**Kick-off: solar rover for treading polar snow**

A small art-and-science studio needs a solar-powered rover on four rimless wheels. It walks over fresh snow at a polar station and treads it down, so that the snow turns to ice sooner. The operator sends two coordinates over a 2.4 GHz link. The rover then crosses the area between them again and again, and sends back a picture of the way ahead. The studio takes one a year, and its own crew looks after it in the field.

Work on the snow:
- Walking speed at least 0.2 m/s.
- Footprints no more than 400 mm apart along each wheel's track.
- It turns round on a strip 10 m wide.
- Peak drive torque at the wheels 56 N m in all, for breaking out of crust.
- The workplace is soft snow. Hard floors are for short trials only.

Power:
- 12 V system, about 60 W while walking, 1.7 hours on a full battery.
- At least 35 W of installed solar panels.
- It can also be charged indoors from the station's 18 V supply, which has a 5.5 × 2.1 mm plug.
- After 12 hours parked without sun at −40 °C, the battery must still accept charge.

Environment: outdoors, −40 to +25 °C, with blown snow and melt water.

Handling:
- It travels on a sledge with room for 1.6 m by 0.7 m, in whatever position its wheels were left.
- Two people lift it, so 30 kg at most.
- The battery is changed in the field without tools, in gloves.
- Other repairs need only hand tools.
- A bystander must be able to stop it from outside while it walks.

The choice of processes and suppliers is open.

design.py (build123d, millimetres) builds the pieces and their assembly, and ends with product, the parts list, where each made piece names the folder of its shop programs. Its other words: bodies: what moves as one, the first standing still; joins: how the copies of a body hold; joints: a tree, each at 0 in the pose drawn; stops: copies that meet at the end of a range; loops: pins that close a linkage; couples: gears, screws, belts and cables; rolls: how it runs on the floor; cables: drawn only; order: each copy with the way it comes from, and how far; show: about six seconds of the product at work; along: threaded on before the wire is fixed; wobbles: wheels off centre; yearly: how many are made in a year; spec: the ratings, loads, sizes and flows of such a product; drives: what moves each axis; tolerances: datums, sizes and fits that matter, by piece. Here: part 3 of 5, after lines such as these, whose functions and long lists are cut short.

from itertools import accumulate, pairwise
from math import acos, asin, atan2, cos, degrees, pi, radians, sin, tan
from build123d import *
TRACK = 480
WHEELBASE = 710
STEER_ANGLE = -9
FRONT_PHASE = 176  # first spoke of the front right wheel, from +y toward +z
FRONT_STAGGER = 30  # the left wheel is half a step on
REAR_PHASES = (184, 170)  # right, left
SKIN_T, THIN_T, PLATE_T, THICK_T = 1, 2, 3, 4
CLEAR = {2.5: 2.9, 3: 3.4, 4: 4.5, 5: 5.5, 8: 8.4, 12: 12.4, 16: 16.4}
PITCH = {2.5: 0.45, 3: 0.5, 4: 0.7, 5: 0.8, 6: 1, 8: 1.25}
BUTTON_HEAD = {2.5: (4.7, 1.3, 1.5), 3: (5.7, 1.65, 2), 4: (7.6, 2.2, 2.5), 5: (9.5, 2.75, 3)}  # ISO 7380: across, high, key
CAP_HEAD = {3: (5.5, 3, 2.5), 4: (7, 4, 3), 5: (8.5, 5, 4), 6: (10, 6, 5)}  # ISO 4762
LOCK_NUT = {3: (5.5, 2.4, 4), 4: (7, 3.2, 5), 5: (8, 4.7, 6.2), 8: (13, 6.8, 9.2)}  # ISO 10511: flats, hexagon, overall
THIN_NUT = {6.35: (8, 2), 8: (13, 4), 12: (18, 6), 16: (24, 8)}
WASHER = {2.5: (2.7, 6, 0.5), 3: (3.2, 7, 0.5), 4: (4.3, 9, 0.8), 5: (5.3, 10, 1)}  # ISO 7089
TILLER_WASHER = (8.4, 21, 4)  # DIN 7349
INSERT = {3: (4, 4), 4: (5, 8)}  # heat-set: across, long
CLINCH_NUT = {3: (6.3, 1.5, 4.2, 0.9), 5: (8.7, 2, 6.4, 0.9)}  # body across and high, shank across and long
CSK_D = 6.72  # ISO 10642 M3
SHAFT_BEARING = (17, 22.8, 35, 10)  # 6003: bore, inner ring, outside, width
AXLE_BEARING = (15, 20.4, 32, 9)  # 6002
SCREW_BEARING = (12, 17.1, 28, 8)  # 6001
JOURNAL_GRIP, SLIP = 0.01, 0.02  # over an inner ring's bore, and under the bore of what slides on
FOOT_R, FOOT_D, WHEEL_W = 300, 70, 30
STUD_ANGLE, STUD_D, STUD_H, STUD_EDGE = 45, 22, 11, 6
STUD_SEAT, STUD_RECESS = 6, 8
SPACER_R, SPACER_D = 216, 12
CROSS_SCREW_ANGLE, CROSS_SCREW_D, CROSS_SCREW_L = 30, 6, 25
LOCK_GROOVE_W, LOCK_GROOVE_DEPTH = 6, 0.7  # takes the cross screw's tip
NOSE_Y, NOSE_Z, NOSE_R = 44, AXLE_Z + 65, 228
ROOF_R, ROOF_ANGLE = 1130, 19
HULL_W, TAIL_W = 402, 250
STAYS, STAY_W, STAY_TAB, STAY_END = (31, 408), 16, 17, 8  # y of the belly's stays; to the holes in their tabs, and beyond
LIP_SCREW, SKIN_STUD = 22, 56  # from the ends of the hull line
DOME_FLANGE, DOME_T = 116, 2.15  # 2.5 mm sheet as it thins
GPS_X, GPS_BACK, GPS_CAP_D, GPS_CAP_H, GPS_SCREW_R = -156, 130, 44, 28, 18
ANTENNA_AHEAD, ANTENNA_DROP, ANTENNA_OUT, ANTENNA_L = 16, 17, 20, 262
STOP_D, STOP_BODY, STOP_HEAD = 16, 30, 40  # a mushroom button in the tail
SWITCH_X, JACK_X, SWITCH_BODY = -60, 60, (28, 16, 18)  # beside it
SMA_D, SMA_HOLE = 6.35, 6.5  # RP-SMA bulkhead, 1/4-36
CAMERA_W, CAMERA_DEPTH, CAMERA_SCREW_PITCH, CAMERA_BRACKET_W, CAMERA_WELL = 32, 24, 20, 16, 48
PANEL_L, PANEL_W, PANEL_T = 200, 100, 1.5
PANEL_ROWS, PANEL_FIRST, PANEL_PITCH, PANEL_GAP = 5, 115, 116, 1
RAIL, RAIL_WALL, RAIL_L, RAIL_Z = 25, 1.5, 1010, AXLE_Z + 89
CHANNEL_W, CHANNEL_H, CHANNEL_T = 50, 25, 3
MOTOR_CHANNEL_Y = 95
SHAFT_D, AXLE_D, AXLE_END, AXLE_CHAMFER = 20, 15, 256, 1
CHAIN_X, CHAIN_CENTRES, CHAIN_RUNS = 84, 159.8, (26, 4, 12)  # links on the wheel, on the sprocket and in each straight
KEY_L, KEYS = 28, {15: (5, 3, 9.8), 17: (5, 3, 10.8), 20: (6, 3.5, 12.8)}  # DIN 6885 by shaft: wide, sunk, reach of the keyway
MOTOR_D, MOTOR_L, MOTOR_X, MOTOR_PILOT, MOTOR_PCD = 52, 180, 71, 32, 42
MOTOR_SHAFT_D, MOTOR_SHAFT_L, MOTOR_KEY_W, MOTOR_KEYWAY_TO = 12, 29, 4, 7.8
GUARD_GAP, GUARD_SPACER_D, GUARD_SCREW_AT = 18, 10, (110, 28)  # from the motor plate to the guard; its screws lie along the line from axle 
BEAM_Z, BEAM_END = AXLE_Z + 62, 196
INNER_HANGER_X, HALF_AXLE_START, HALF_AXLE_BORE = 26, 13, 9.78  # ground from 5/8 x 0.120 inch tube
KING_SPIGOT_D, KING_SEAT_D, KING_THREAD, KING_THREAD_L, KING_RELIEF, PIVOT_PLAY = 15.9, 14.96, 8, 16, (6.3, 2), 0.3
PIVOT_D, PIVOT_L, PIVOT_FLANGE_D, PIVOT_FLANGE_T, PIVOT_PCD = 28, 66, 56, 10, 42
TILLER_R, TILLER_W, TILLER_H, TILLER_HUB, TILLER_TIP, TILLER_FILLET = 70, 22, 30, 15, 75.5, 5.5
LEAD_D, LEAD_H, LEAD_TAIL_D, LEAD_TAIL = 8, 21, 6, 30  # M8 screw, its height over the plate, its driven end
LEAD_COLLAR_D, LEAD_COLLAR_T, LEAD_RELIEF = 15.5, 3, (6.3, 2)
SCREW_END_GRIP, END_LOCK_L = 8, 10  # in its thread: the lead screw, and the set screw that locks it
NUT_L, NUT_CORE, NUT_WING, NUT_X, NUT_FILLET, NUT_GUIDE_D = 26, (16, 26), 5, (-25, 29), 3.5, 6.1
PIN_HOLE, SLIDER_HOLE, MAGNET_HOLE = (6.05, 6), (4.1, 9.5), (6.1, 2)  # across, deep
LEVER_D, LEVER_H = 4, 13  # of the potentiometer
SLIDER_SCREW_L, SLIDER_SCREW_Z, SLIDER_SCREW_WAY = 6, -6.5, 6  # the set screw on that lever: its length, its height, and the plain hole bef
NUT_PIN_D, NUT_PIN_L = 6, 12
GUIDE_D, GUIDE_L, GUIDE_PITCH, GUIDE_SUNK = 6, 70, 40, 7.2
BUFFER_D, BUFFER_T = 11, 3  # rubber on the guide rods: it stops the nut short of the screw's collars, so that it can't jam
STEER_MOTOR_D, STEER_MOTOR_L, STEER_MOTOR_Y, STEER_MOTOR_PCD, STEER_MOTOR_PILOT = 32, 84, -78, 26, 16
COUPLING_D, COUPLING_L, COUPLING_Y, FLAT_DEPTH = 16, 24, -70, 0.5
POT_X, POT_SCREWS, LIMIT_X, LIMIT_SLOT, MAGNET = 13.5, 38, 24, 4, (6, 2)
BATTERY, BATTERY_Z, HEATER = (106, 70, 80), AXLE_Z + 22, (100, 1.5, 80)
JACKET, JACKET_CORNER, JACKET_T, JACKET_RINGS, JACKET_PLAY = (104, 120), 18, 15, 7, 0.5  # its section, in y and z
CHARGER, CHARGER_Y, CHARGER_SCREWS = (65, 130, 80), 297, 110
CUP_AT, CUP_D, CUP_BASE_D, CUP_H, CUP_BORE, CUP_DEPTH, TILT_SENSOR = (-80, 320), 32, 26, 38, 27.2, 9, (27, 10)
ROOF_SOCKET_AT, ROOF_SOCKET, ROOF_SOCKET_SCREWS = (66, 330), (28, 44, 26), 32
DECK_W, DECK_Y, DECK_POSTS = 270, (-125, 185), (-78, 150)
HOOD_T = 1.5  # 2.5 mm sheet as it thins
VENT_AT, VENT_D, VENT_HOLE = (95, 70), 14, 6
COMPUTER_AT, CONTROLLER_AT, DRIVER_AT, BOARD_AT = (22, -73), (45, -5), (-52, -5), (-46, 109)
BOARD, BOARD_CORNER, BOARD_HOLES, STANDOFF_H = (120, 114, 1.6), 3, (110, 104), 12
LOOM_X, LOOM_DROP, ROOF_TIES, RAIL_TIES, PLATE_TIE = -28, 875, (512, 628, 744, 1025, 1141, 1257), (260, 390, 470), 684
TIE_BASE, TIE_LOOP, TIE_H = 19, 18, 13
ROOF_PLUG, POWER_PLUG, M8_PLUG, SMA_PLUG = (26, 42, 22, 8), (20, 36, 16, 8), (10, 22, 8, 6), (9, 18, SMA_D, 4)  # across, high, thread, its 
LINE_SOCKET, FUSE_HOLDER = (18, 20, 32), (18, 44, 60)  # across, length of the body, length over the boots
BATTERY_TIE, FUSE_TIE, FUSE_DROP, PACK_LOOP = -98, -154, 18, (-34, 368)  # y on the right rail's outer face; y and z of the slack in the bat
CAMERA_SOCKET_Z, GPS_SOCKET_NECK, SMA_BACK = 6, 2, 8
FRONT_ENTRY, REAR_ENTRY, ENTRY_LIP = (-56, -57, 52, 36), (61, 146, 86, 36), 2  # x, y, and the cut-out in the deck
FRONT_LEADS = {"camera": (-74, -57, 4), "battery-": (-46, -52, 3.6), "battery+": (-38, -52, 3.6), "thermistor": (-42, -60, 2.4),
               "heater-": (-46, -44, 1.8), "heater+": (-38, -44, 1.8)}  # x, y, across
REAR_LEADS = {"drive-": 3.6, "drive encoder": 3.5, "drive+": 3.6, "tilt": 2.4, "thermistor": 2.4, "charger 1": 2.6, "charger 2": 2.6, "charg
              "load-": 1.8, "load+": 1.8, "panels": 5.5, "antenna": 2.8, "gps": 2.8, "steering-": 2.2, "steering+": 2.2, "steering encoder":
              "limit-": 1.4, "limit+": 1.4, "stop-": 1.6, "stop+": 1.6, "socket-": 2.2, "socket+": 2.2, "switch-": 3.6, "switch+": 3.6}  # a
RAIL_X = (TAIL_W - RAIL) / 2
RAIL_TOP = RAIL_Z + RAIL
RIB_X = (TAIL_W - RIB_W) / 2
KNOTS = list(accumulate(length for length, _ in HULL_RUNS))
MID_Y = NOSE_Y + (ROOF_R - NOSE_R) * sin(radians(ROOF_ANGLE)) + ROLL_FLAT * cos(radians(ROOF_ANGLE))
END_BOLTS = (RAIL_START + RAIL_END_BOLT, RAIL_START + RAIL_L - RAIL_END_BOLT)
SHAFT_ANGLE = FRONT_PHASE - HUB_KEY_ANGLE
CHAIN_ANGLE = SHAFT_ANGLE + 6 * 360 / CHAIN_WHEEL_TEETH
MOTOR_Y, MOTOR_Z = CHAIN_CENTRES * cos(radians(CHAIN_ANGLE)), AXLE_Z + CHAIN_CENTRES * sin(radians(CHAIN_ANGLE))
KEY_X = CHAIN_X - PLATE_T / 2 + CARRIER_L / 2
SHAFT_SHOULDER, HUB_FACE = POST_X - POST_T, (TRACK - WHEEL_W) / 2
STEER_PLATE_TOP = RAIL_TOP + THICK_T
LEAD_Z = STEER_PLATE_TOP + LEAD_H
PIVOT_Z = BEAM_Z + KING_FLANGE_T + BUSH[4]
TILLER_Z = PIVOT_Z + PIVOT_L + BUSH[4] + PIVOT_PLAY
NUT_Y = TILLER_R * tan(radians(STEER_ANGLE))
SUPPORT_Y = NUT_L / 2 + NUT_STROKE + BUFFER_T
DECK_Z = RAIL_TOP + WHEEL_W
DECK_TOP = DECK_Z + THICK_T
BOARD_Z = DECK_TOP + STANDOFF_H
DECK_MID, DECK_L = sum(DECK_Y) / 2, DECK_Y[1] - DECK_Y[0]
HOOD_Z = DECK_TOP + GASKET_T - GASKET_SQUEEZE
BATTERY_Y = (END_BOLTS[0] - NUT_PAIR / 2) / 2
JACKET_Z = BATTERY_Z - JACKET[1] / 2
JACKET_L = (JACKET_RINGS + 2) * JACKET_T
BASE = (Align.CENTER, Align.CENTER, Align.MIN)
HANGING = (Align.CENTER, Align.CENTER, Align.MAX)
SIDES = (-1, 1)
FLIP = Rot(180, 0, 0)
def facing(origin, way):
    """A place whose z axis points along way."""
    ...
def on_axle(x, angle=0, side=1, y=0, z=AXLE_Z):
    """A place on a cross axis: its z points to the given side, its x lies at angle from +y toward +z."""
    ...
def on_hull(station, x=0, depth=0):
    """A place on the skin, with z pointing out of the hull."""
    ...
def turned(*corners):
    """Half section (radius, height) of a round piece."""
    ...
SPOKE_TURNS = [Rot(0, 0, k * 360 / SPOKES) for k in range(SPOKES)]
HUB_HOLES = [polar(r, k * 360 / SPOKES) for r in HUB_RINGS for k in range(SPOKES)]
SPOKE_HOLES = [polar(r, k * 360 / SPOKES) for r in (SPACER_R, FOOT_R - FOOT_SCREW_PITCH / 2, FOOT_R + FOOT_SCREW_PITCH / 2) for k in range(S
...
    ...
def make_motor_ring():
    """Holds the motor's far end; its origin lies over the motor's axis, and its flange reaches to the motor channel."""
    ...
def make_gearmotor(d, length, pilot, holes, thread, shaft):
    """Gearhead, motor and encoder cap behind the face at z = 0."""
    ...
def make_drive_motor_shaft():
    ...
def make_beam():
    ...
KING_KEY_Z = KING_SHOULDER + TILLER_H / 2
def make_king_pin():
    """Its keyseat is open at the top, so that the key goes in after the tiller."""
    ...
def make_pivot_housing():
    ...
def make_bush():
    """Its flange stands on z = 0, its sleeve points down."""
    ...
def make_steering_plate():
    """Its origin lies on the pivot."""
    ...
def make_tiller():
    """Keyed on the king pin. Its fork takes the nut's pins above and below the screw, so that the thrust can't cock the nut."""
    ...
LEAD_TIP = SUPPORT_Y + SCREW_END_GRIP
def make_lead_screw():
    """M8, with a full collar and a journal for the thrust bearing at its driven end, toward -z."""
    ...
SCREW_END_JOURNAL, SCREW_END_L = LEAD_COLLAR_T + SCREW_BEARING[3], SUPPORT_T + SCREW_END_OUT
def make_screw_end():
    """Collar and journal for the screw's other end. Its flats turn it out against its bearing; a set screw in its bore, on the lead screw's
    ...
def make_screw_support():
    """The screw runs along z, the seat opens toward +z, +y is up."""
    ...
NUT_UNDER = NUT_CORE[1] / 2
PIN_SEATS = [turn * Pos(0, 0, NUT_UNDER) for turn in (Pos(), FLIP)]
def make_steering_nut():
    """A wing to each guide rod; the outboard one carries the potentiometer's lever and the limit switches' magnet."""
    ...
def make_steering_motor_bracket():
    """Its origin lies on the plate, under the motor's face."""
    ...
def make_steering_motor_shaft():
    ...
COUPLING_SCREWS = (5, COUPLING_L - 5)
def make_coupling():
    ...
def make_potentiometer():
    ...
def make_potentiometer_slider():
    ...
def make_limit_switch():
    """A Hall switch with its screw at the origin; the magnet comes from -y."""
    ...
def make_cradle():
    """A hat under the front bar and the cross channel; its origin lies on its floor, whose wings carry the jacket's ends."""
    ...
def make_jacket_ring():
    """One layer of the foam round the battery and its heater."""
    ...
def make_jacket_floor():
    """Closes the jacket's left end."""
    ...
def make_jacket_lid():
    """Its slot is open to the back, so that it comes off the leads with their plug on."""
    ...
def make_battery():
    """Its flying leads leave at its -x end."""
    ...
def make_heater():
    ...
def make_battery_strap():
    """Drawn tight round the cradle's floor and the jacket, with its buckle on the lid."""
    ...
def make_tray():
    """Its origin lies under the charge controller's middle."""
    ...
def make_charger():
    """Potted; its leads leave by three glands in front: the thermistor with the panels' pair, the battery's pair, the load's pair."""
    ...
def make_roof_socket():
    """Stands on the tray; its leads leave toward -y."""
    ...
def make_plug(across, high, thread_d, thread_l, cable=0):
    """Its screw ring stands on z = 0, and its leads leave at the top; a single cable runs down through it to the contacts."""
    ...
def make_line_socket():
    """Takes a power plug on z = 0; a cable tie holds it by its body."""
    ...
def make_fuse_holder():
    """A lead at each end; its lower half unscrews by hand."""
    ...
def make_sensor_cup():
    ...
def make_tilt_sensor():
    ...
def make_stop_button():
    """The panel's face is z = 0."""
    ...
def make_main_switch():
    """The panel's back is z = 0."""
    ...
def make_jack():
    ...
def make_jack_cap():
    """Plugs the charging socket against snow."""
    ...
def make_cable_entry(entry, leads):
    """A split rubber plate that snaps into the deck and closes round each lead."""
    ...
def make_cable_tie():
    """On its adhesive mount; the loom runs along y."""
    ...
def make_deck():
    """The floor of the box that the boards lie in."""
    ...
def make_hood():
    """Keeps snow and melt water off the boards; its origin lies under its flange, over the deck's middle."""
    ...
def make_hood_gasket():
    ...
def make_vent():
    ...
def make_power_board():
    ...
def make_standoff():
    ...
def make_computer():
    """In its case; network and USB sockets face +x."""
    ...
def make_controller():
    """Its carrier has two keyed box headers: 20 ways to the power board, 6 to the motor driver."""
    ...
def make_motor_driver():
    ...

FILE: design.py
# ---------------------------------------------------------------- standard parts
def socket(key, top):
    with BuildSketch(Plane.XY.offset(top)) as hexagon:
        RegularPolygon(key / 2, 6, major_radius=False)
    return hexagon.sketch


def shank(d, length):
    return [(0, -length), (0.38 * d, -length), (d / 2, 0.12 * d - length)]


def make_button_screw(d, length):
    head, high, key = BUTTON_HEAD[d]
    with BuildPart() as screw:
        revolve(turned(*shank(d, length), (d / 2, 0), (head / 2, 0), (head / 2, 0.15 * high), (0.4 * head, 0.62 * high), (0.22 * head, high), (0, high)), Axis.Z)
        extrude(socket(key, high), -0.6 * high, mode=Mode.SUBTRACT)
    return screw.part


def make_cap_screw(d, length):
    head, high, key = CAP_HEAD[d]
    with BuildPart() as screw:
        revolve(turned(*shank(d, length), (d / 2, 0), (head / 2, 0), (head / 2, 0.9 * high), (0.45 * head, high), (0, high)), Axis.Z)
        extrude(socket(key, high), -0.55 * high, mode=Mode.SUBTRACT)
    return screw.part


def make_countersunk_screw(length):
    with BuildPart() as screw:
        revolve(turned(*shank(3, length), (1.5, 1.5 - CSK_D / 2), (CSK_D / 2, 0), (0, 0)), Axis.Z)
        extrude(socket(2, 0), -1.3, mode=Mode.SUBTRACT)
    return screw.part


def make_set_screw(d, length):
    with BuildPart() as screw:
        revolve(turned(*shank(d, length), (d / 2, 0), (0, 0)), Axis.Z)
        extrude(socket(d / 2, 0), -0.39 * length, mode=Mode.SUBTRACT)
    return screw.part


def make_tapping_screw():
    with BuildPart() as screw:
        revolve(turned((0, -6.5), (0.2, -6.5), (1.1, -4.74), (1.1, 0), (2.1, 0), (2.1, 1.06), (1.4, 1.83), (0, 1.83)), Axis.Z)
    return screw.part


def make_lock_nut(d):
    flats, hexagon, high = LOCK_NUT[d]
    with BuildPart() as nut:
        extrude(socket(flats, 0), hexagon)
        with Locations((0, 0, hexagon)):
            Cone(0.47 * flats, 0.4 * flats, high - hexagon, align=BASE)
        Hole(d / 2)
    return nut.part


def make_thin_nut(d):
    with BuildPart() as nut:
        extrude(socket(THIN_NUT[d][0], 0), THIN_NUT[d][1])
        Hole(d / 2)
    return nut.part


def make_ring(bore, outside, width):
    """A washer, or one ring of a ball bearing."""
    with BuildPart() as ring:
        Cylinder(outside / 2, width, align=BASE)
        Hole(bore / 2)
    return ring.part


def make_pin(d, length, tip=0.6):
    """A dowel or a disc magnet."""
    with BuildPart() as pin:
        Cylinder(d / 2, length, align=BASE)
        chamfer(pin.edges().filter_by(GeomType.CIRCLE), tip)
    return pin.part


def make_insert(d):
    with BuildPart() as insert:
        Cylinder(INSERT[d][0] / 2, INSERT[d][1], align=HANGING)
        Hole(d / 2)
    return insert.part


def make_clinch_nut(d):
    body, high, shank_d, shank_l = CLINCH_NUT[d]
    with BuildPart() as nut:
        Cylinder(body / 2, high, align=BASE)
        Cylinder(shank_d / 2, shank_l, align=HANGING)
        Hole(d / 2)
    return nut.part


def make_clinch_stud():
    with BuildPart() as stud:
        Cylinder(1.5, 10, align=BASE)
        chamfer(stud.edges().sort_by(Axis.Z)[-1], 0.36)
    return stud.part


# ---------------------------------------------------------------- places
HULL = Pos(0, NOSE_Y, NOSE_Z)
PIVOT = Pos(0, WHEELBASE, 0)
STEERED = PIVOT * Rot(0, 0, STEER_ANGLE)
HALF_TURNS = [Rot(0, 0, 180), Rot(0, 0, 0)]  # right, left

WHEELS = [on_axle(-TRACK / 2, FRONT_PHASE, -1), on_axle(TRACK / 2, FRONT_PHASE + FRONT_STAGGER, 1),
          *[STEERED * on_axle(side * TRACK / 2, phase, side) for side, phase in zip(SIDES, REAR_PHASES)]]
STAR_FACE = WHEEL_W / 2 + PLATE_T
STARS = [wheel * turn * Pos(0, 0, WHEEL_W / 2) for wheel in WHEELS for turn in (FLIP, Pos())]
FEET = [wheel * turn * Pos(FOOT_R, 0, 0) for wheel in WHEELS for turn in SPOKE_TURNS]
SPACERS = [wheel * turn * Pos(SPACER_R, 0, 0) for wheel in WHEELS for turn in SPOKE_TURNS]
STUDS = [foot * seat for foot in FEET for seat in STUD_SEATS]
STUD_SCREWS = [stud * Pos(0, 0, STUD_SEAT) for stud in STUDS]
WHEEL_SCREW_PATTERN = [FLIP * Pos(hole) * Pos(0, 0, STAR_FACE) for hole in HUB_HOLES + SPOKE_HOLES] + [
    Pos(hole) * Pos(0, 0, STAR_FACE + cap) for holes, cap in ((HUB_HOLES, THIN_T), (SPOKE_HOLES, 0)) for hole in holes]
WHEEL_SCREWS = [wheel * place for wheel in WHEELS for place in WHEEL_SCREW_PATTERN]
CROSS_SCREWS = [wheel * CROSS_AXIS * Pos(0, 0, (bore - SLIP) / 2 - LOCK_GROOVE_DEPTH + CROSS_SCREW_L) for wheel, bore in zip(WHEELS, [SHAFT_BEARING[0]] * 2 + [AXLE_D] * 2)]
FOOT_INSERT_PLACES = [foot * seat for foot in FEET for seat in FOOT_INSERTS]
HUB_STOPS = [wheel * FLIP * Pos(0, 0, WHEEL_W / 2) for wheel in WHEELS]
FRONT_STOP_L, REAR_STOP_L = HUB_FACE - SHAFT_SHOULDER - SHAFT_BEARING[3], HUB_FACE - BEAM_END

# The front wheels are half a step apart, so it leans to its right, on a stud of each front wheel and one of the rear right wheel.
# The frame is rigid: on a hard floor the rear left wheel is then 14 mm clear, and in snow all four bear.
SOLES = [min(((stud * Pos(0, side * (STUD_D / 2 - STUD_EDGE), STUD_H - STUD_EDGE)).position for stud in STUDS[12 * k:12 * k + 12] for side in SIDES), key=lambda p: p.Z) for k in range(3)]
PLUMB = (SOLES[1] - SOLES[0]).cross(SOLES[2] - SOLES[0]).normalized()
LEAN = Rot(0, -degrees(asin(PLUMB.X)), 0) * Rot(degrees(atan2(PLUMB.Y, PLUMB.Z)), 0, 0)
STANCE = Pos(0, 0, STUD_EDGE - PLUMB.dot(SOLES[0])) * LEAN

PANEL_PLACES = [HULL * on_hull(row, side * PANEL_X) * Rot(0, 0, 180 * (side > 0)) for row, side in PANELS]
ON_ROOF = [KNOTS[2] < row < KNOTS[3] for row, _ in PANELS]
ROOF_PANELS = [place for place, flat in zip(PANEL_PLACES, ON_ROOF) if flat]
END_PANELS = [place for place, flat in zip(PANEL_PLACES, ON_ROOF) if not flat]
PAIRED_ROOF, PAIRED_END = (sum(flat == roof for flat in ON_ROOF[:2 * PANEL_ROWS]) for roof in (True, False))  # these come first
PANEL_SCREWS = [HULL * on_hull(station, x, -PANEL_T) for station, x in over_rib(0)]
ROOF_SCREWS = [HULL * on_hull(station, side * RIB_X + x, -PANEL_T) for side in SIDES for station, x in over_rib(side)]
RIB_NUTS = [screw * Pos(0, 0, -PANEL_T - SKIN_T - PLATE_T - 0.01) * FLIP for screw in ROOF_SCREWS]
SKIN_SCREWS = [HULL * place for place in (*[on_hull(*spot) for spot in TAIL_TOP_SPOTS], *[on_hull(station, side * RIB_X) for station in (TAIL_SCREW_STATION, *LIP_STATIONS) for side in SIDES], *STAY_SEATS)]
CLINCH_STUDS = [HULL * on_hull(SKIN_STUD, side * RIB_X) * FLIP for side in SIDES]
RIB_SCREWS = [HULL * on_hull(station, side * (RIB_X + x), SKIN_T) for side in SIDES for station, x in RIB_SINKS]
DOME = HULL * on_hull(DOME_STATION)
CAMERA_BRACKET = DOME * Pos(0, 0, -CAMERA_TAB_Z)
CAMERA = CAMERA_BRACKET * Pos(0, 0, -CAMERA_DEPTH)
STOP_BUTTON = HULL * on_hull(STOP_STATION)

STOP_NUT_DEPTH, JACK_NUT_DEPTH, SWITCH_DEPTH = (SKIN_T + across**2 / 8 / (NOSE_R - SKIN_T) for across in (THIN_NUT[STOP_D][0], THIN_NUT[8][0], SWITCH_BODY[1]))
MAIN_SWITCH, JACK = HULL * on_hull(STOP_STATION, SWITCH_X), HULL * on_hull(STOP_STATION, JACK_X)
GPS = HULL * on_hull(GPS_STATION, GPS_X)
GPS_SCREWS = [HULL * on_hull(station, x, SKIN_T) * FLIP for station, x in GPS_SCREW_SPOTS]
ANTENNA_BRACKET = HULL * on_hull(ANTENNA_STATION, HULL_W / 2, SKIN_T + 0.03)
ANTENNA_SOCKET = ANTENNA_BRACKET * Pos(-THIN_T, 0, -ANTENNA_DROP) * Rot(0, 90, 0)
FITTING_SCREWS = [HULL * on_hull(station, x) for station, x in DOME_SCREW_SPOTS + ANTENNA_SCREW_SPOTS]
DOME_WASHER_DEPTH = SKIN_T + DOME_T + 0.03
DOME_WASHERS = [HULL * on_hull(station, x, DOME_WASHER_DEPTH) * FLIP for station, x in DOME_SCREW_SPOTS[2:]]
FITTING_NUT_DEPTHS = [CAMERA_TAB_Z + THIN_T] * 2 + [DOME_WASHER_DEPTH + WASHER[3][2]] * 2 + [SKIN_T + THIN_T + 0.03] * 2
SMALL_NUTS = [HULL * on_hull(station, x, depth) * FLIP for (station, x), depth in zip(DOME_SCREW_SPOTS + ANTENNA_SCREW_SPOTS, FITTING_NUT_DEPTHS)] + [
    stud * Pos(0, 0, SKIN_T + PLATE_T + 0.02) for stud in CLINCH_STUDS]

RAILS = [Pos(side * RAIL_X, MID_Y, RAIL_Z + RAIL / 2) for side in SIDES]
RAIL_ENDS = [rail * turn * Pos(0, -RAIL_L / 2, 0) for turn in HALF_TURNS[::-1] for rail in RAILS]
OVER_RAIL = [PLATE_T] * 2 + [CHANNEL_T] * 2 + [0] * 2 + [THICK_T] * 2 + [0] * 2
UNDER_RAIL = [0] * 4 + [THIN_T] * 2 + [0] * 2 + [PLATE_T] * 2
FRAME_BOLTS = [Pos(side * RAIL_X, y, RAIL_TOP + over) for y, over in zip(FRAME_BOLT_Y, OVER_RAIL) for side in SIDES]
FRAME_NUTS = [Pos(side * RAIL_X, y, RAIL_Z - under) * FLIP for y, under in zip(FRAME_BOLT_Y, UNDER_RAIL) for side in SIDES]
OUTRIGGERS = [turn * Pos(RAIL_X, 0, RAIL_Z) for turn in HALF_TURNS]
OUTRIGGER_BOLTS = [Pos(side * RAIL_X, y, RAIL_TOP + CHANNEL_T) for y in OUTRIGGER_BOLT_Y for side in SIDES]

POSTS = [on_axle(side * SHAFT_SHOULDER, 90, -side) for side in SIDES]
HANGERS = [STEERED * on_axle(side * x, 90, side * way) for side in SIDES for x, way in ((BEAM_END, 1), (INNER_HANGER_X, -1))]
COLLARS = [hanger * Rot(0, 0, 180) for hanger in HANGERS[1::2]]
SHAFT = on_axle(0, SHAFT_ANGLE)
CARRIER_KEY = SHAFT * Pos(SHAFT_D / 2 - KEYS[SHAFT_D][1], 0, KEY_X)
KEY_PLACES = [*[SHAFT * Rot(0, 0, angle) * Pos(SHAFT_BEARING[0] / 2 - KEYS[SHAFT_BEARING[0]][1], 0, z) for z, angle in HUB_KEYSEATS],
              STEERED * Pos(AXLE_D / 2 - KEYS[AXLE_D][1], 0, BEAM_Z + KING_KEY_Z)]
CHAIN_WHEEL = SHAFT * Pos(0, 0, CHAIN_X - PLATE_T / 2)
DRIVE_MOTOR = on_axle(MOTOR_X, 0, 1, MOTOR_Y, MOTOR_Z)
SPROCKET = on_axle(CHAIN_X - PLATE_T / 2, CHAIN_ANGLE, 1, MOTOR_Y, MOTOR_Z)
SET_SCREWS = [collar * facing(((AXLE_D - SLIP) / 2 + 6, 0, COLLAR_SCREW_Z), (1, 0, 0)) for collar in COLLARS] + [
    CHAIN_WHEEL * facing((0, (SHAFT_D - SLIP) / 2 + 6, CARRIER_SCREW_Z), (0, 1, 0)), SPROCKET * facing((0, MOTOR_SHAFT_D / 2 + 6, SPROCKET_SCREW_Z), (0, 1, 0))]
POST_SCREW_PLACES = [outrigger * Pos(x, y) for outrigger in OUTRIGGERS for x, y in POST_HOLES]
HANGER_SCREW_PLACES = [STEERED * Pos(x, y, BEAM_Z) for x, y in BEAM_HOLES]
CHAIN_WHEEL_SCREWS = [CHAIN_WHEEL * Pos(hole) * FLIP for hole in CARRIER_HOLES]
MOTOR_SCREWS = [DRIVE_MOTOR * Pos(hole.X, hole.Y, PLATE_T) for hole in MOTOR_HOLES]
CHAIN_GUARD = on_axle(MOTOR_X + PLATE_T + GUARD_GAP)
GUARD_SPACERS = [CHAIN_GUARD * Pos(hole.X, hole.Y, -GUARD_GAP) for hole in GUARD_HOLES]
GUARD_SCREWS = [CHAIN_GUARD * Pos(hole.X, hole.Y, THIN_T) for hole in GUARD_HOLES]
KING_SCREWS = [STEERED * Pos(hole.X, hole.Y, BEAM_Z - CHANNEL_T) * FLIP for hole in KING_HOLES]
PIVOT_SCREWS = [PIVOT * Pos(hole.X, hole.Y, STEER_PLATE_TOP) for hole in PIVOT_HOLES]

CLINCH_NUTS = [Pos(x, y, RAIL_TOP + CHANNEL_T) for x, y in CRADLE_BOLT_SPOTS + MOTOR_BOLT_SPOTS]  # front bar, cross channel, motor channel
SLOT_WASHERS = [Pos(x, y, RAIL_TOP - PLATE_T) * FLIP for x, y in MOTOR_BOLT_SPOTS]
SLOT_BOLTS = [washer * Pos(0, 0, WASHER[5][2]) for washer in SLOT_WASHERS]
CRADLE_SCREWS = [Pos(x, y, RAIL_TOP - THIN_T) * FLIP for x, y in CRADLE_BOLT_SPOTS]
BRACKET_BOLTS = [PIVOT * Pos(x, y, STEER_PLATE_TOP + THIN_T) for x, y in STEER_BRACKET_HOLES]
BRACKET_NUTS = [PIVOT * Pos(x, y, RAIL_TOP) * FLIP for x, y in STEER_BRACKET_HOLES]

LEAD = PIVOT * Pos(TILLER_R, 0, LEAD_Z)
ALONG_LEAD = Plane(origin=(0, 0, 0), x_dir=(-1, 0, 0), z_dir=(0, 1, 0)).location
SUPPORTS = [LEAD * turn * Pos(0, -SUPPORT_Y, 0) * ALONG_LEAD for turn in HALF_TURNS[::-1]]
BUFFERS = [support * Pos(side * GUIDE_PITCH / 2, 0, 0) for support in SUPPORTS for side in SIDES]
SCREW_END = LEAD * Pos(0, SUPPORT_Y, 0) * ALONG_LEAD
STEERING_NUT = LEAD * Pos(0, NUT_Y, 0)
SLIDER_SCREW = STEERING_NUT * facing((POT_X + LEVER_D / 2 + SLIDER_SCREW_L, 0, SLIDER_SCREW_Z), (1, 0, 0))
SCREW_BEARINGS = [support * Pos(0, 0, -LEAD_COLLAR_T) * FLIP for support in SUPPORTS]
STEERING_MOTOR = LEAD * Pos(0, STEER_MOTOR_Y, 0) * ALONG_LEAD
COUPLING = LEAD * Pos(0, COUPLING_Y, 0) * ALONG_LEAD
COUPLING_SET_SCREWS = [COUPLING * facing((0, 3 - FLAT_DEPTH + 5, z), (0, 1, 0)) for z in COUPLING_SCREWS]
SUPPORT_SCREWS = [PIVOT * Pos(x, y, RAIL_TOP) * FLIP for x, y in SUPPORT_HOLES]
SENSOR_SCREWS = [PIVOT * Pos(x, y, RAIL_TOP) * FLIP for x, y in POT_HOLES + LIMIT_HOLES]
STEERING_MOTOR_SCREWS = [STEERING_MOTOR * Pos(hole.X, hole.Y, THIN_T) for hole in STEER_MOTOR_HOLES]
LIMIT_SWITCHES = [PIVOT * Pos(x, y, STEER_PLATE_TOP) * turn for (x, y), turn in zip(LIMIT_HOLES, HALF_TURNS)]

CRADLE, PACK = Pos(0, BATTERY_Y, JACKET_Z), Pos(0, BATTERY_Y - HEATER[1] / 2, BATTERY_Z)
JACKET_LAYERS = [on_axle(JACKET_L / 2 - k * JACKET_T, 0, 1, BATTERY_Y, BATTERY_Z) for k in range(1, JACKET_RINGS + 3)]  # floor, rings, lid
TRAY, CUP, ROOF_SOCKET_PLACE = Pos(0, CHARGER_Y, RAIL_Z), Pos(*CUP_AT, RAIL_Z), Pos(*ROOF_SOCKET_AT, RAIL_Z)
CHARGER_SCREW_PLACES, CUP_SCREW_PLACES, ROOF_SOCKET_SCREW_PLACES = ([place * Pos(x, y, -THIN_T) * FLIP for x, y in holes] for place, holes in (
    (TRAY, CHARGER_HOLES), (CUP, CUP_HOLES), (ROOF_SOCKET_PLACE, ROOF_SOCKET_HOLES)))
HOOD_INSERTS = [Pos(x, DECK_MID + y, DECK_TOP) for x, y in HOOD_HOLES]
HOOD_SCREWS = [Pos(x, DECK_MID + y, HOOD_Z + HOOD_T + WASHER[3][2]) for x, y in HOOD_HOLES]
DECK_SPOTS = [(side * RAIL_X, y) for side in SIDES for y in DECK_POSTS]
DECK_SCREWS = [Pos(x, y, DECK_TOP + WASHER[4][2]) for x, y in DECK_SPOTS]
DECK_BOLTS = [Pos(x, y, RAIL_Z - WASHER[4][2]) * FLIP for x, y in DECK_SPOTS]
MODULE_SCREW_PLACES = [Pos(x, y, DECK_Z - WASHER[3][2]) * FLIP for x, y in MODULE_SPOTS + BOARD_SPOTS]
BOARD_SCREWS = [Pos(x, y, BOARD_Z + BOARD[2]) for x, y in BOARD_SPOTS]
COMPUTER_SCREWS = [Pos(x, y, DECK_Z - WASHER[2.5][2]) * FLIP for x, y in COMPUTER_SPOTS]
TIES = [*[HULL * on_hull(station, LOOM_X, SKIN_T + 0.04) * FLIP for station in ROOF_TIES], *[Pos(RAIL_X, y, RAIL_TOP) for y in RAIL_TIES], Pos(RAIL_X, PLATE_TIE, STEER_PLATE_TOP),
        *[on_axle(-TAIL_W / 2, angle, -1, y, RAIL_Z + RAIL / 2) for y, angle in ((BATTERY_TIE, 90), (FUSE_TIE, 0))]]
TAIL_JOIN, BATTERY_JOIN = (Pos((tie * Pos(0, 0, TIE_H)).position) * Pos(0, LINE_SOCKET[1] / 2, 0) * ALONG_LEAD for tie in TIES[-3:-1])
FUSE = Pos((TIES[-1] * Pos(0, 0, TIE_H)).position) * Pos(0, 0, -FUSE_DROP)
CAMERA_JOIN, GPS_JOIN, ANTENNA_JOIN = CAMERA * CAMERA_SOCKET, GPS * Pos(0, 0, -GPS_SOCKET_NECK) * FLIP, ANTENNA_SOCKET * Pos(0, 0, SMA_PLUG[3] - SMA_BACK) * FLIP
CAMERA_SCREWS = [CAMERA * Pos(side * CAMERA_SCREW_PITCH / 2, 0, -THIN_T) * FLIP for side in SIDES]


if __name__ == "__main__":
    star, hub_cap, foot, spacer, stud = make_star(), make_hub_cap(), make_foot(), make_spacer(), make_stud()
    hub, rear_hub, front_stop, rear_stop = make_hub(SHAFT_BEARING[0]), make_hub(AXLE_D), make_hub_stop(SHAFT_BEARING[0], FRONT_STOP_L), make_hub_stop(AXLE_D, REAR_STOP_L)
    rail, sleeve, rail_end, outrigger, front_stay, rear_stay = make_rail(), make_rail_sleeve(), make_rail_end(), make_outrigger(), make_stay(STAYS[0]), make_stay(STAYS[1])
    post, hanger, half_axle, collar, support, bush = make_bearing_post(), make_hanger(), make_half_axle(), make_collar(), make_screw_support(), make_bush()
    roof_backing, single_roof_backing, end_backing, single_end_backing = (make_panel_backing(radius, columns) for radius in (ROOF_R, NOSE_R) for columns in ((0, 1), SIDES))
    roof_cells, roof_ribbons, end_cells, end_ribbons = make_panel_cells(ROOF_R), make_panel_ribbons(ROOF_R), make_panel_cells(NOSE_R), make_panel_ribbons(NOSE_R)
    shaft_inner, axle_inner, screw_inner = (make_ring(*bearing[:2], bearing[3]) for bearing in (SHAFT_BEARING, AXLE_BEARING, SCREW_BEARING))
    shaft_outer, axle_outer, screw_outer = (make_ring(*bearing[1:]) for bearing in (SHAFT_BEARING, AXLE_BEARING, SCREW_BEARING))
    m3x6, m3x8, m3x10, m4x12, m4x16 = (make_button_screw(*size) for size in ((3, 6), (3, 8), (3, 10), (4, 12), (4, 16)))
    m2x8, m5x12, m5x16, m5x20 = (make_button_screw(*size) for size in ((2.5, 8), (5, 12), (5, 16), (5, 20)))
    m3x35, m4x35, slot_bolt, m5x40, cross_screw = (make_cap_screw(*size) for size in ((3, 35), (4, 35), (5, 12), (5, 40), (CROSS_SCREW_D, CROSS_SCREW_L)))
    m3_nut, m5_nut, clinch_nut, m3_insert, m4_insert = make_lock_nut(3), make_lock_nut(5), make_clinch_nut(5), make_insert(3), make_insert(4)
    key, outrigger_bar, tiller_pin, jacket_ring = make_key(AXLE_D), make_outrigger_bar(), make_pin(NUT_PIN_D, NUT_PIN_L), make_jacket_ring()
    m2_washer, m3_washer, m4_washer, m5_washer = (make_ring(*WASHER[d]) for d in (2.5, 3, 4, 5))
    m4_set, m5_set, rib_screw, tapping_screw, clinch_stud = make_set_screw(4, 5), make_set_screw(5, 6), make_countersunk_screw(10), make_tapping_screw(), make_clinch_stud()
    guide_rod, buffer, limit_switch, standoff, cable_tie = make_pin(GUIDE_D, GUIDE_L), make_ring(GUIDE_D, BUFFER_D, BUFFER_T), make_limit_switch(), make_standoff(), make_cable_tie()
    line_socket, power_plug, rib_nut = make_line_socket(), make_plug(*POWER_PLUG), make_clinch_nut(3)
    guard_spacer, m3x25 = make_ring(CLEAR[3], GUARD_SPACER_D, GUARD_GAP), make_cap_screw(3, 25)
    assembly = Compound(children=[
        *[place * rail for place in RAILS],  # Rail
        *[Pos(side * RAIL_X, y, RAIL_Z) * sleeve for y in SLEEVE_Y for side in SIDES],  # Rail sleeve
        *[place * rail_end for place in RAIL_ENDS],  # Rail end
        Pos(0, END_BOLTS[0], RAIL_TOP) * make_front_bar(),  # Front bar-1
        Pos(0, END_BOLTS[1], RAIL_TOP) * make_end_bar(),  # End bar-1
        Pos(0, 0, RAIL_TOP) * FLIP * make_cross_channel(FRONT_CHANNEL_NUTS),  # Cross channel-1
        Pos(0, MOTOR_CHANNEL_Y, RAIL_TOP) * FLIP * make_cross_channel(MOTOR_CHANNEL_NUTS),  # Motor channel-1
        *[place * clinch_nut for place in CLINCH_NUTS],  # Clinch nut
        *[place * outrigger for place in OUTRIGGERS],  # Outrigger
        *[place * Pos(0, 0, -CHANNEL_T) * outrigger_bar for place in OUTRIGGERS],  # Outrigger bar
        *[place * m5x40 for place in OUTRIGGER_BOLTS],  # Outrigger bolt, thread lock
        *[place * m5x40 for place in FRAME_BOLTS],  # Frame bolt
        *[place * m5_nut for place in FRAME_NUTS],  # Frame nut
        *[place * post for place in POSTS],  # Bearing post
        *[place * m5x20 for place in POST_SCREW_PLACES],  # Post screw, thread lock
        *[place * FLIP * shaft_outer for place in POSTS],  # Shaft bearing outer ring
        *[place * FLIP * shaft_inner for place in POSTS],  # Shaft bearing inner ring
        *[place * FLIP * axle_outer for place in HANGERS],  # Axle bearing outer ring
        *[place * FLIP * axle_inner for place in HANGERS],  # Axle bearing inner ring
        *[place * collar for place in COLLARS],  # Collar
        *[place * m5_set for place in SET_SCREWS],  # Set screw, thread lock
        SHAFT * make_front_shaft(),  # Front shaft-1
        *[place * key for place in KEY_PLACES],  # Key
        CARRIER_KEY * make_key(SHAFT_D),  # Carrier key-1
        CHAIN_WHEEL * make_carrier(),  # Carrier-1
        CHAIN_WHEEL * make_chain_wheel(),  # Chain wheel-1
        *[place * m5x12 for place in CHAIN_WHEEL_SCREWS],  # Chain wheel screw, thread lock
        on_axle(CHAIN_X, CHAIN_ANGLE) * make_chain(),  # Chain-1
        SPROCKET * make_sprocket(),  # Sprocket-1
        Pos(MOTOR_X, 0, RAIL_TOP) * make_motor_plate(),  # Motor plate-1
        Pos(-MOTOR_X, MOTOR_Y, RAIL_TOP) * HALF_TURNS[0] * make_motor_ring(),  # Motor ring-1
        DRIVE_MOTOR * make_gearmotor(MOTOR_D, MOTOR_L, MOTOR_PILOT, MOTOR_HOLES, 5, MOTOR_SHAFT_D),  # Drive motor-1
        DRIVE_MOTOR * Rot(0, 0, CHAIN_ANGLE) * make_drive_motor_shaft(),  # Drive motor shaft-1
        *[place * m5x12 for place in MOTOR_SCREWS],  # Motor screw, thread lock
        CHAIN_GUARD * make_chain_guard(),  # Chain guard-1
        *[place * guard_spacer for place in GUARD_SPACERS],  # Guard spacer
        *[place * m3x25 for place in GUARD_SCREWS],  # Guard screw, thread lock
        *[place * m5x16 for place in BRACKET_BOLTS],  # Bracket bolt
        *[place * m5_nut for place in BRACKET_NUTS],  # Bracket nut
        *[place * m5_washer for place in SLOT_WASHERS],  # Slot washer
        *[place * slot_bolt for place in SLOT_BOLTS],  # Slot bolt, thread lock
        STEERED * Pos(0, 0, BEAM_Z) * make_beam(),  # Beam-1
        *[place * hanger for place in HANGERS],  # Hanger
        *[place * m5x12 for place in HANGER_SCREW_PLACES],  # Hanger screw, thread lock
        *[wheel * Pos(0, 0, -TRACK / 2) * half_axle for wheel in WHEELS[2:]],  # Half axle
        STEERED * Pos(0, 0, BEAM_Z) * make_king_pin(),  # King pin-1
        *[place * m5x12 for place in KING_SCREWS],  # King pin screw, thread lock
        STEERED * Pos(0, 0, TILLER_Z) * make_tiller(),  # Tiller-1
        STEERED * Pos(0, 0, TILLER_Z + TILLER_H) * make_ring(*TILLER_WASHER),  # Tiller washer-1
        STEERED * Pos(0, 0, TILLER_Z + TILLER_H + TILLER_WASHER[2]) * make_lock_nut(KING_THREAD),  # Tiller nut-1
        PIVOT * Pos(0, 0, RAIL_TOP) * make_steering_plate(),  # Steering plate-1
        PIVOT * Pos(0, 0, PIVOT_Z) * make_pivot_housing(),  # Pivot housing-1
        PIVOT * Pos(0, 0, PIVOT_Z) * FLIP * bush,  # Pivot bush-1
        PIVOT * Pos(0, 0, PIVOT_Z + PIVOT_L) * bush,  # Pivot bush-2
        *[place * m5x12 for place in PIVOT_SCREWS],  # Pivot screw, thread lock
        *[place * support for place in SUPPORTS],  # Screw support
        *[place * screw_outer for place in SCREW_BEARINGS],  # Screw bearing outer ring
        *[place * screw_inner for place in SCREW_BEARINGS],  # Screw bearing inner ring
        *[place * m4x12 for place in SUPPORT_SCREWS],  # Support screw, thread lock
        *[LEAD * Pos(side * GUIDE_PITCH / 2, -GUIDE_L / 2, 0) * ALONG_LEAD * guide_rod for side in SIDES],  # Guide rod
        *[place * buffer for place in BUFFERS],  # Buffer
        LEAD * ALONG_LEAD * make_lead_screw(),  # Lead screw-1
        SCREW_END * make_screw_end(),  # Screw end-1
        SCREW_END * Pos(0, 0, SCREW_END_GRIP + END_LOCK_L) * make_set_screw(LEAD_D, END_LOCK_L),  # End lock screw, nylon patch-1
        STEERING_NUT * make_steering_nut(),  # Steering nut-1
        *[STEERING_NUT * seat * Pos(0, 0, -PIN_HOLE[1]) * tiller_pin for seat in PIN_SEATS],  # Tiller pin
        STEERING_NUT * Pos(LIMIT_X, 0, -NUT_UNDER) * make_pin(*MAGNET, 0.15),  # Limit magnet-1
        PIVOT * Pos(TILLER_R, STEER_MOTOR_Y, STEER_PLATE_TOP) * make_steering_motor_bracket(),  # Steering motor bracket-1
        STEERING_MOTOR * make_gearmotor(STEER_MOTOR_D, STEER_MOTOR_L, STEER_MOTOR_PILOT, STEER_MOTOR_HOLES, 3, 6),  # Steering motor-1
        STEERING_MOTOR * make_steering_motor_shaft(),  # Steering motor shaft-1
        *[place * m3x8 for place in STEERING_MOTOR_SCREWS],  # Steering motor screw, thread lock
        COUPLING * make_coupling(),  # Coupling-1
        *[place * m4_set for place in COUPLING_SET_SCREWS],  # Coupling set screw, thread lock
        PIVOT * Pos(TILLER_R + POT_X, 0, STEER_PLATE_TOP) * make_potentiometer(),  # Potentiometer-1
        PIVOT * Pos(TILLER_R + POT_X, NUT_Y, STEER_PLATE_TOP + 4) * make_potentiometer_slider(),  # Potentiometer slider-1
        SLIDER_SCREW * make_set_screw(3, SLIDER_SCREW_L),  # Slider set screw, thread lock-1
        *[place * limit_switch for place in LIMIT_SWITCHES],  # Limit switch
        *[place * m3x8 for place in SENSOR_SCREWS],  # Sensor screw, thread lock
        CRADLE * make_cradle(),  # Cradle-1
        *[place * m5x12 for place in CRADLE_SCREWS],  # Cradle screw, thread lock
        JACKET_LAYERS[0] * make_jacket_floor(),  # Jacket floor-1
        *[place * jacket_ring for place in JACKET_LAYERS[1:-1]],  # Jacket ring
        JACKET_LAYERS[-1] * make_jacket_lid(),  # Jacket lid-1
        PACK * make_battery(),  # Battery-1
        PACK * Pos(0, (BATTERY[1] + HEATER[1]) / 2, 0) * make_heater(),  # Heater mat-1
        CRADLE * make_battery_strap(),  # Battery strap-1
        TRAY * make_tray(),  # Tray-1
        TRAY * make_charger(),  # Charge controller-1
        *[place * m4x12 for place in CHARGER_SCREW_PLACES],  # Charger screw, nylon patch
        CUP * make_sensor_cup(),  # Sensor cup-1
        CUP * Pos(0, 0, CUP_H - CUP_DEPTH) * make_tilt_sensor(),  # Tilt sensor-1
        *[place * m3x35 for place in CUP_SCREW_PLACES],  # Cup screw, nylon patch
        ROOF_SOCKET_PLACE * make_roof_socket(),  # Roof socket-1
        *[place * m3x8 for place in ROOF_SOCKET_SCREW_PLACES],  # Roof socket screw, thread lock
        ROOF_SOCKET_PLACE * Pos(0, 0, ROOF_SOCKET[2]) * make_plug(*ROOF_PLUG),  # Roof plug-1
        Pos(0, 0, DECK_Z) * make_deck(),  # Deck-1
        *[Pos(x, y, RAIL_TOP + WHEEL_W / 2) * spacer for x, y in DECK_SPOTS],  # Deck post
        *[place * m4x35 for place in DECK_BOLTS],  # Deck bolt, nylon patch
        *[Pos(x, y, z) * m4_washer for z in (DECK_TOP, RAIL_Z - WASHER[4][2]) for x, y in DECK_SPOTS],  # Deck washer
        *[place * m4x16 for place in DECK_SCREWS],  # Deck screw, nylon patch
        Pos(*COMPUTER_AT, DECK_TOP) * make_computer(),  # Computer-1
        Pos(*CONTROLLER_AT, DECK_TOP) * make_controller(),  # Microcontroller-1
        Pos(*DRIVER_AT, DECK_TOP) * make_motor_driver(),  # Motor driver-1
        Pos(*BOARD_AT, BOARD_Z) * make_power_board(),  # Power board-1
        *[Pos(x, y, DECK_TOP) * standoff for x, y in BOARD_SPOTS],  # Standoff
        *[place * m3x8 for place in MODULE_SCREW_PLACES],  # Module screw, nylon patch
        *[place * FLIP * m3_washer for place in MODULE_SCREW_PLACES],  # Module washer
        *[place * m3x6 for place in BOARD_SCREWS],  # Board screw, nylon patch
        *[place * m2x8 for place in COMPUTER_SCREWS],  # Computer screw, nylon patch
        *[place * FLIP * m2_washer for place in COMPUTER_SCREWS],  # Computer washer

        Pos(*FRONT_ENTRY[:2], DECK_Z) * make_cable_entry(FRONT_ENTRY, FRONT_LEADS),  # Front cable entry-1
        Pos(*REAR_ENTRY[:2], DECK_Z) * make_cable_entry(REAR_ENTRY, REAR_WAYS),  # Rear cable entry-1
        Pos(*VENT_AT, DECK_TOP) * make_vent(),  # Vent-1
        *[place * m3_insert for place in HOOD_INSERTS],  # Deck insert
        Pos(0, DECK_MID, DECK_TOP) * make_hood_gasket(),  # Hood gasket-1
        Pos(0, DECK_MID, HOOD_Z) * make_hood(),  # Hood-1
        *[place * m3x8 for place in HOOD_SCREWS],  # Hood screw, nylon patch
        *[place * FLIP * m3_washer for place in HOOD_SCREWS],  # Hood washer
        *[place * cable_tie for place in TIES],  # Cable tie
        BATTERY_JOIN * line_socket,  # Battery socket-1
        BATTERY_JOIN * power_plug,  # Battery plug-1
        FUSE * make_fuse_holder(),  # Fuse holder-1
        TAIL_JOIN * line_socket,  # Tail socket-1
        TAIL_JOIN * power_plug,  # Tail plug-1
        CAMERA_JOIN * make_plug(*M8_PLUG, FRONT_LEADS["camera"][2]),  # Camera plug-1
        GPS_JOIN * make_plug(*M8_PLUG, REAR_LEADS["gps"]),  # GPS plug-1
        ANTENNA_JOIN * make_plug(*SMA_PLUG, REAR_LEADS["antenna"]),  # Antenna plug-1
        HULL * Pos(-RIB_X, 0, 0) * make_right_rib(),  # Right rib-1
        HULL * Pos(RIB_X, 0, 0) * make_left_rib(),  # Left rib-1
        HULL * make_centre_rib(),  # Centre rib-1
        *[place * rib_nut for place in RIB_NUTS],  # Rib nut
        *[place * rib_screw for place in RIB_SCREWS],  # Rib screw, thread lock
        HULL * make_nose_skin(),  # Nose skin-1
        HULL * make_roof_skin(),  # Roof skin-1
        HULL * make_tail_skin(),  # Tail skin-1
        HULL * make_belly(),  # Belly-1
        *[Pos(side * RAIL_X, STAYS[0], RAIL_Z) * front_stay for side in SIDES],  # Front stay
        *[Pos(side * RAIL_X, STAYS[1], RAIL_Z) * rear_stay for side in SIDES],  # Rear stay
        *[place * clinch_stud for place in CLINCH_STUDS],  # Clinch stud
        *[place * m3x6 for place in SKIN_SCREWS],  # Skin screw, thread lock
        STOP_BUTTON * make_stop_button(),  # Stop button-1
        STOP_BUTTON * Pos(0, 0, -STOP_NUT_DEPTH) * FLIP * make_thin_nut(STOP_D),  # Stop button nut-1
        MAIN_SWITCH * Pos(0, 0, -SWITCH_DEPTH) * make_main_switch(),  # Main switch-1
        MAIN_SWITCH * make_thin_nut(12),  # Main switch nut-1
        JACK * make_jack(),  # Charging socket-1
        JACK * Pos(0, 0, -JACK_NUT_DEPTH) * FLIP * make_thin_nut(8),  # Charging socket nut-1
        JACK * make_jack_cap(),  # Charging socket cap-1
        *[place * end_backing for place in END_PANELS[:PAIRED_END]],  # End panel
        *[place * single_end_backing for place in END_PANELS[PAIRED_END:]],  # Single end panel
        *[place * end_cells for place in END_PANELS],  # End panel cells
        *[place * end_ribbons for place in END_PANELS],  # End panel ribbons
        *[place * roof_backing for place in ROOF_PANELS[:PAIRED_ROOF]],  # Roof panel
        *[place * single_roof_backing for place in ROOF_PANELS[PAIRED_ROOF:]],  # Single roof panel
        *[place * roof_cells for place in ROOF_PANELS],  # Roof panel cells
        *[place * roof_ribbons for place in ROOF_PANELS],  # Roof panel ribbons
        *[place * m3x6 for place in PANEL_SCREWS],  # Panel screw, thread lock
        *[place * m3x10 for place in ROOF_SCREWS],  # Roof screw, thread lock
        DOME * make_dome(),  # Dome-1
        *[place * m3_washer for place in DOME_WASHERS],  # Dome washer
        CAMERA_BRACKET * make_camera_bracket(),  # Camera bracket-1
        CAMERA * make_camera(),  # Camera-1
        *[place * m3x8 for place in CAMERA_SCREWS],  # Camera screw, nylon patch
        GPS * make_gps_receiver(),  # GPS receiver-1
        GPS * make_gps_cap(),  # GPS cap-1
        *[place * tapping_screw for place in GPS_SCREWS],  # GPS cap screw
        ANTENNA_BRACKET * make_antenna_bracket(),  # Antenna bracket-1
        ANTENNA_SOCKET * make_antenna_socket(),  # Antenna socket-1
        ANTENNA_SOCKET * Pos(0, 0, THIN_T) * make_thin_nut(SMA_D),  # Antenna socket nut-1
        ANTENNA_BRACKET * Pos(ANTENNA_OUT - THIN_T, 0, -ANTENNA_DROP) * make_antenna(),  # Antenna-1
        *[place * m3x10 for place in FITTING_SCREWS],  # Fitting screw
        *[place * m3_nut for place in SMALL_NUTS],  # Fitting nut
        *[place * front_stop for place in HUB_STOPS[:2]],  # Front hub stop
        *[place * rear_stop for place in HUB_STOPS[2:]],  # Rear hub stop
        *[wheel * hub for wheel in WHEELS[:2]],  # Hub
        *[wheel * rear_hub for wheel in WHEELS[2:]],  # Rear hub
        *[place * star for place in STARS],  # Star
        *[wheel * Pos(0, 0, STAR_FACE) * hub_cap for wheel in WHEELS],  # Hub cap
        *[place * spacer for place in SPACERS],  # Spacer
        *[place * foot for place in FEET],  # Foot
        *[place * m4_insert for place in FOOT_INSERT_PLACES],  # Foot insert
        *[place * stud for place in STUDS],  # Stud
        *[place * m4x16 for place in STUD_SCREWS],  # Stud screw, thread lock
        *[place * m4x12 for place in WHEEL_SCREWS],  # Wheel screw, thread lock
        *[place * cross_screw for place in CROSS_SCREWS],  # Cross screw, thread lock
    ])
    assembly.location = STANCE


# ---------------------------------------------------------------- product
def spot(*point):
    """A point of the level robot, as the robot stands."""
    return [round(v, 3) for v in (STANCE * Pos(*point)).position]


def way(*direction):
    return [round(v, 6) for v in (LEAN * Pos(Vector(*direction).normalized())).position]


def axis_of(place, direction=(0, 0, 1)):
    return (place * Pos(*direction)).position - place.position


def named(piece, first, last=None):
    return [f"{piece}-{k}" for k in range(first, (last or first) + 1)]


def of_wheel(piece, wheel, each):
    return named(piece, wheel * each + 1, (wheel + 1) * each)


def put(copies, direction, travel):
    return {"put": copies if isinstance(copies, list) else [copies], "from": way(*direction), "travel": travel}


def put_by(copy, *moves):
    """moves: direction and travel, from its place outward."""
    return {"put": [copy], "path": [[v * travel for v in way(*direction)] for direction, travel in moves]}


def along_axes(piece, places, travel, first=1, last=None, sense=1):
    """Screws, nuts and the like go in along their own axes; those that are parallel share a step."""
    steps = {}
    for k in range(first, (last or len(places)) + 1):
        direction = axis_of(places[k - 1]) * sense
        steps.setdefault(tuple(round(v, 4) + 0.0 for v in direction), (direction, []))[1].append(f"{piece}-{k}")
    return [put(copies, direction, travel) for direction, copies in steps.values()]


def group(name, steps, direction, travel):
    return [{"group": name, "steps": steps}, put("@" + name, direction, travel)]


def first(copy):
    return {"put": [copy]}


def tapped(d, depth, points, sense=1):
    return [{"male": False, "d": d, "pitch": PITCH[d], "from": [*point][:2] + [0], "to": [*point][:2] + [sense * depth]} for point in points]


def thread(male, d, pitch, start, end):
    return [{"male": male, "d": d, "pitch": pitch, "from": start, "to": end}]


def ring_thread(plug, pitch=1):
    return thread(False, plug[2], pitch, [0, 0, 0], [0, 0, plug[3] + 1])


def made(folder, material, finish, **more):
    return {"folder": folder, "material": material, "finish": finish, **more}


def bought(name, finish, material, grams, **more):
    return {"bought": name, "finish": finish, "material": material, "grams": grams, **more}


def standard(name):
    return {"bought": name, "finish": "stainless steel", "material": "stainless steel 304"}


SHEET, BAR, PROFILE = "aluminium 5052-H32", "aluminium 6061-T6", "aluminium 6063-T6"
UP, DOWN, LEFT, RIGHT, AHEAD, BEHIND = (0, 0, 1), (0, 0, -1), (1, 0, 0), (-1, 0, 0), (0, -1, 0), (0, 1, 0)
DRIVE_MOTOR_NAME = "geared DC motor 52 mm, 12 V 49 W, 150:1, 26 rpm, 8 N m rated, 17 N m peak, IP65, -40 C grease, with Hall encoder and suppression capacitors"
STEERING_MOTOR_NAME = "geared DC motor 32 mm, 12 V 18 W, 19:1, 310 rpm, 0.27 N m rated, IP65, -40 C grease, with Hall encoder and suppression capacitors"
POT_NAME = "slide potentiometer 10 kOhm, 30 mm, sealed"
POWER_POLES = {"Battery": 6, "Tail": 7}  # neither plug fits the other's socket
PANEL_NAME = "semi-flexible solar panel 5.5 V 2.6 W, 200 x 100, bent to R{}"

PIECES = {
    **{name: made(name.lower().replace(" ", "_"), material, "aluminium") for material, names in (
        (SHEET, ["Nose skin", "Roof skin", "Tail skin", "Belly", "Front stay", "Rear stay", "Left rib", "Right rib", "Centre rib", "Camera bracket", "Antenna bracket", "Front bar", "End bar",
                 "Motor plate", "Motor ring", "Chain guard", "Steering motor bracket", "Tray", "Cradle", "Hub cap"]),
        (BAR, ["Star", "Spacer", "Front hub stop", "Rear hub stop", "Rail sleeve", "Rail end", "Guard spacer", "Outrigger bar", "Bearing post", "Hanger", "Carrier", "Steering plate", "Pivot housing", "Screw support"]),
        (PROFILE, ["Rail", "Cross channel", "Motor channel", "Outrigger", "Beam"]),
        ("aluminium 7075-T6", ["Chain wheel", "Tiller", "King pin", "Collar"])) for name in names},
    **{name: made(name.lower().replace(" ", "_"), "stainless steel 303", "stainless steel") for name in ("Sprocket", "Front shaft")},
    "Half axle": made("half_axle", "stainless steel 304", "stainless steel"),
    "Deck post": made("spacer", BAR, "aluminium"),
    "Lead screw": made("lead_screw", "stainless steel 303", "stainless steel", threads=thread(True, LEAD_D, PITCH[LEAD_D], [0, 0, LEAD_RELIEF[1] - SUPPORT_Y], [0, 0, LEAD_TIP])),
    "Screw end": made("screw_end", "stainless steel 303", "stainless steel", threads=thread(False, LEAD_D, PITCH[LEAD_D], [0, 0, 0], [0, 0, SCREW_END_L])),
    "Steering nut": made("steering_nut", "phosphor bronze", "bronze", threads=thread(False, LEAD_D, PITCH[LEAD_D], [0, -NUT_L / 2, 0], [0, NUT_L / 2, 0])
                         + thread(False, 3, PITCH[3], [NUT_X[1] - SLIDER_SCREW_WAY, 0, SLIDER_SCREW_Z], [POT_X + 0.5, 0, SLIDER_SCREW_Z])),
    "Hub": made("hub", BAR, "black anodised"),
    "Rear hub": made("rear_hub", BAR, "black anodised"),
    "Foot": made("foot", "PA12", "black plastic"),
    "Sensor cup": made("sensor_cup", "ABS", "white plastic"),
    "Dome": made("dome", "acrylic", "clear"),
    "GPS cap": made("gps_cap", "resin", "clear"),
    "Deck": made("deck", "acrylic", "clear"),
    "Hood": made("hood", "PC", "clear"),
    **{name: made(name.lower().replace(" ", "_"), "foam", "black foam") for name in ("Hood gasket", "Jacket floor", "Jacket ring", "Jacket lid")},  # closed cells
    "Power board": made("power_board", "FR4", "green plastic"),
    # Near acrylic, polycarbonate, ABS and ASA the thread lock is a nylon patch: a liquid one would craze them.
    **{name: standard(size) for size, names in (
        ("ISO7380 M2.5x8", ["Computer screw, nylon patch"]), ("ISO7380 M3x6", ["Board screw, nylon patch", "Skin screw, thread lock", "Panel screw, thread lock"]),
        ("ISO7380 M3x10", ["Fitting screw", "Roof screw, thread lock"]),
        ("ISO7380 M3x8", ["Module screw, nylon patch", "Camera screw, nylon patch", "Hood screw, nylon patch", "Sensor screw, thread lock", "Steering motor screw, thread lock", "Roof socket screw, thread lock"]),
        ("ISO7380 M4x12", ["Support screw, thread lock", "Charger screw, nylon patch", "Wheel screw, thread lock"]), ("ISO7380 M4x16", ["Stud screw, thread lock", "Deck screw, nylon patch"]),
        ("ISO7380 M5x12", [f"{name} screw, thread lock" for name in ("Hanger", "Chain wheel", "Motor", "King pin", "Pivot", "Cradle")]),
        ("ISO7380 M5x16", ["Bracket bolt"]), ("ISO7380 M5x20", ["Post screw, thread lock"]), ("ISO4762 M3x25", ["Guard screw, thread lock"]), ("ISO4762 M3x35", ["Cup screw, nylon patch"]), ("ISO4762 M5x12", ["Slot bolt, thread lock"]),
        ("ISO4762 M4x35", ["Deck bolt, nylon patch"]), ("ISO4762 M5x40", ["Frame bolt", "Outrigger bolt, thread lock"]), ("ISO10642 M3x10", ["Rib screw, thread lock"]),
        (f"ISO4762 M{CROSS_SCREW_D}x{CROSS_SCREW_L}", ["Cross screw, thread lock"]),
        ("ISO4026 M3x6", ["Slider set screw, thread lock"]), ("ISO4026 M4x5", ["Coupling set screw, thread lock"]), ("ISO4026 M5x6", ["Set screw, thread lock"]), ("TAPPING 2.2x6.5", ["GPS cap screw"]),
        (f"ISO4026 M{LEAD_D}x{END_LOCK_L}", ["End lock screw, nylon patch"]),
        ("STUD M3x10", ["Clinch stud"]), ("CLINCH M3", ["Rib nut"]), ("CLINCH M5", ["Clinch nut"]),
        ("ISO10511 M3", ["Fitting nut"]), ("ISO10511 M5", ["Frame nut", "Bracket nut"]), (f"ISO10511 M{KING_THREAD}", ["Tiller nut"]),
        ("ISO4035 M8x1", ["Charging socket nut"]), ("ISO4035 M12x1", ["Main switch nut"]), ("ISO4035 M16x1", ["Stop button nut"]),
        ("ISO7089 M2.5", ["Computer washer"]), ("ISO7089 M3", ["Module washer", "Dome washer", "Hood washer"]), ("ISO7089 M4", ["Deck washer"]), ("ISO7089 M5", ["Slot washer"]),
        (f"ISO2338 {GUIDE_D}x{GUIDE_L}", ["Guide rod"]), (f"ISO2338 {NUT_PIN_D}x{NUT_PIN_L}", ["Tiller pin"]),
        *[(f"BEARING {size}", [f"{use} bearing outer ring", f"{use} bearing inner ring"]) for use, size in (("Shaft", 6003), ("Axle", 6002), ("Screw", 6001))])  # 2RS, C3, cold grease
       for name in names},
    "Foot insert": {"bought": "INSERT M4x8"},
    "Deck insert": {"bought": "INSERT M3x4"},
    "Limit magnet": {"bought": "MAGNET 6x2"},
    "Charging socket": {"bought": "JACK 5.5x2.1"},
    "Stud": bought("rubber buffer 22 x 12 with moulded-in washer", "black rubber", "rubber EPDM", 5),
    "Tiller washer": bought("thick washer DIN 7349 M8, 8.4 x 21 x 4", "stainless steel", "stainless steel 304", 9),
    "Key": bought("parallel key DIN 6885 A 5 x 5 x 28", "stainless steel", "stainless steel 304", 5),
    "Carrier key": bought("parallel key DIN 6885 A 6 x 6 x 28", "stainless steel", "stainless steel 304", 8),
    "Chain": bought("roller chain ISO 081, 12.7 mm pitch, 54 links, stainless", "stainless steel", "stainless steel 304", 190),
    "Drive motor": bought(DRIVE_MOTOR_NAME, "dark grey paint", "steel C45", 1450, threads=tapped(5, 11, MOTOR_HOLES, -1)),
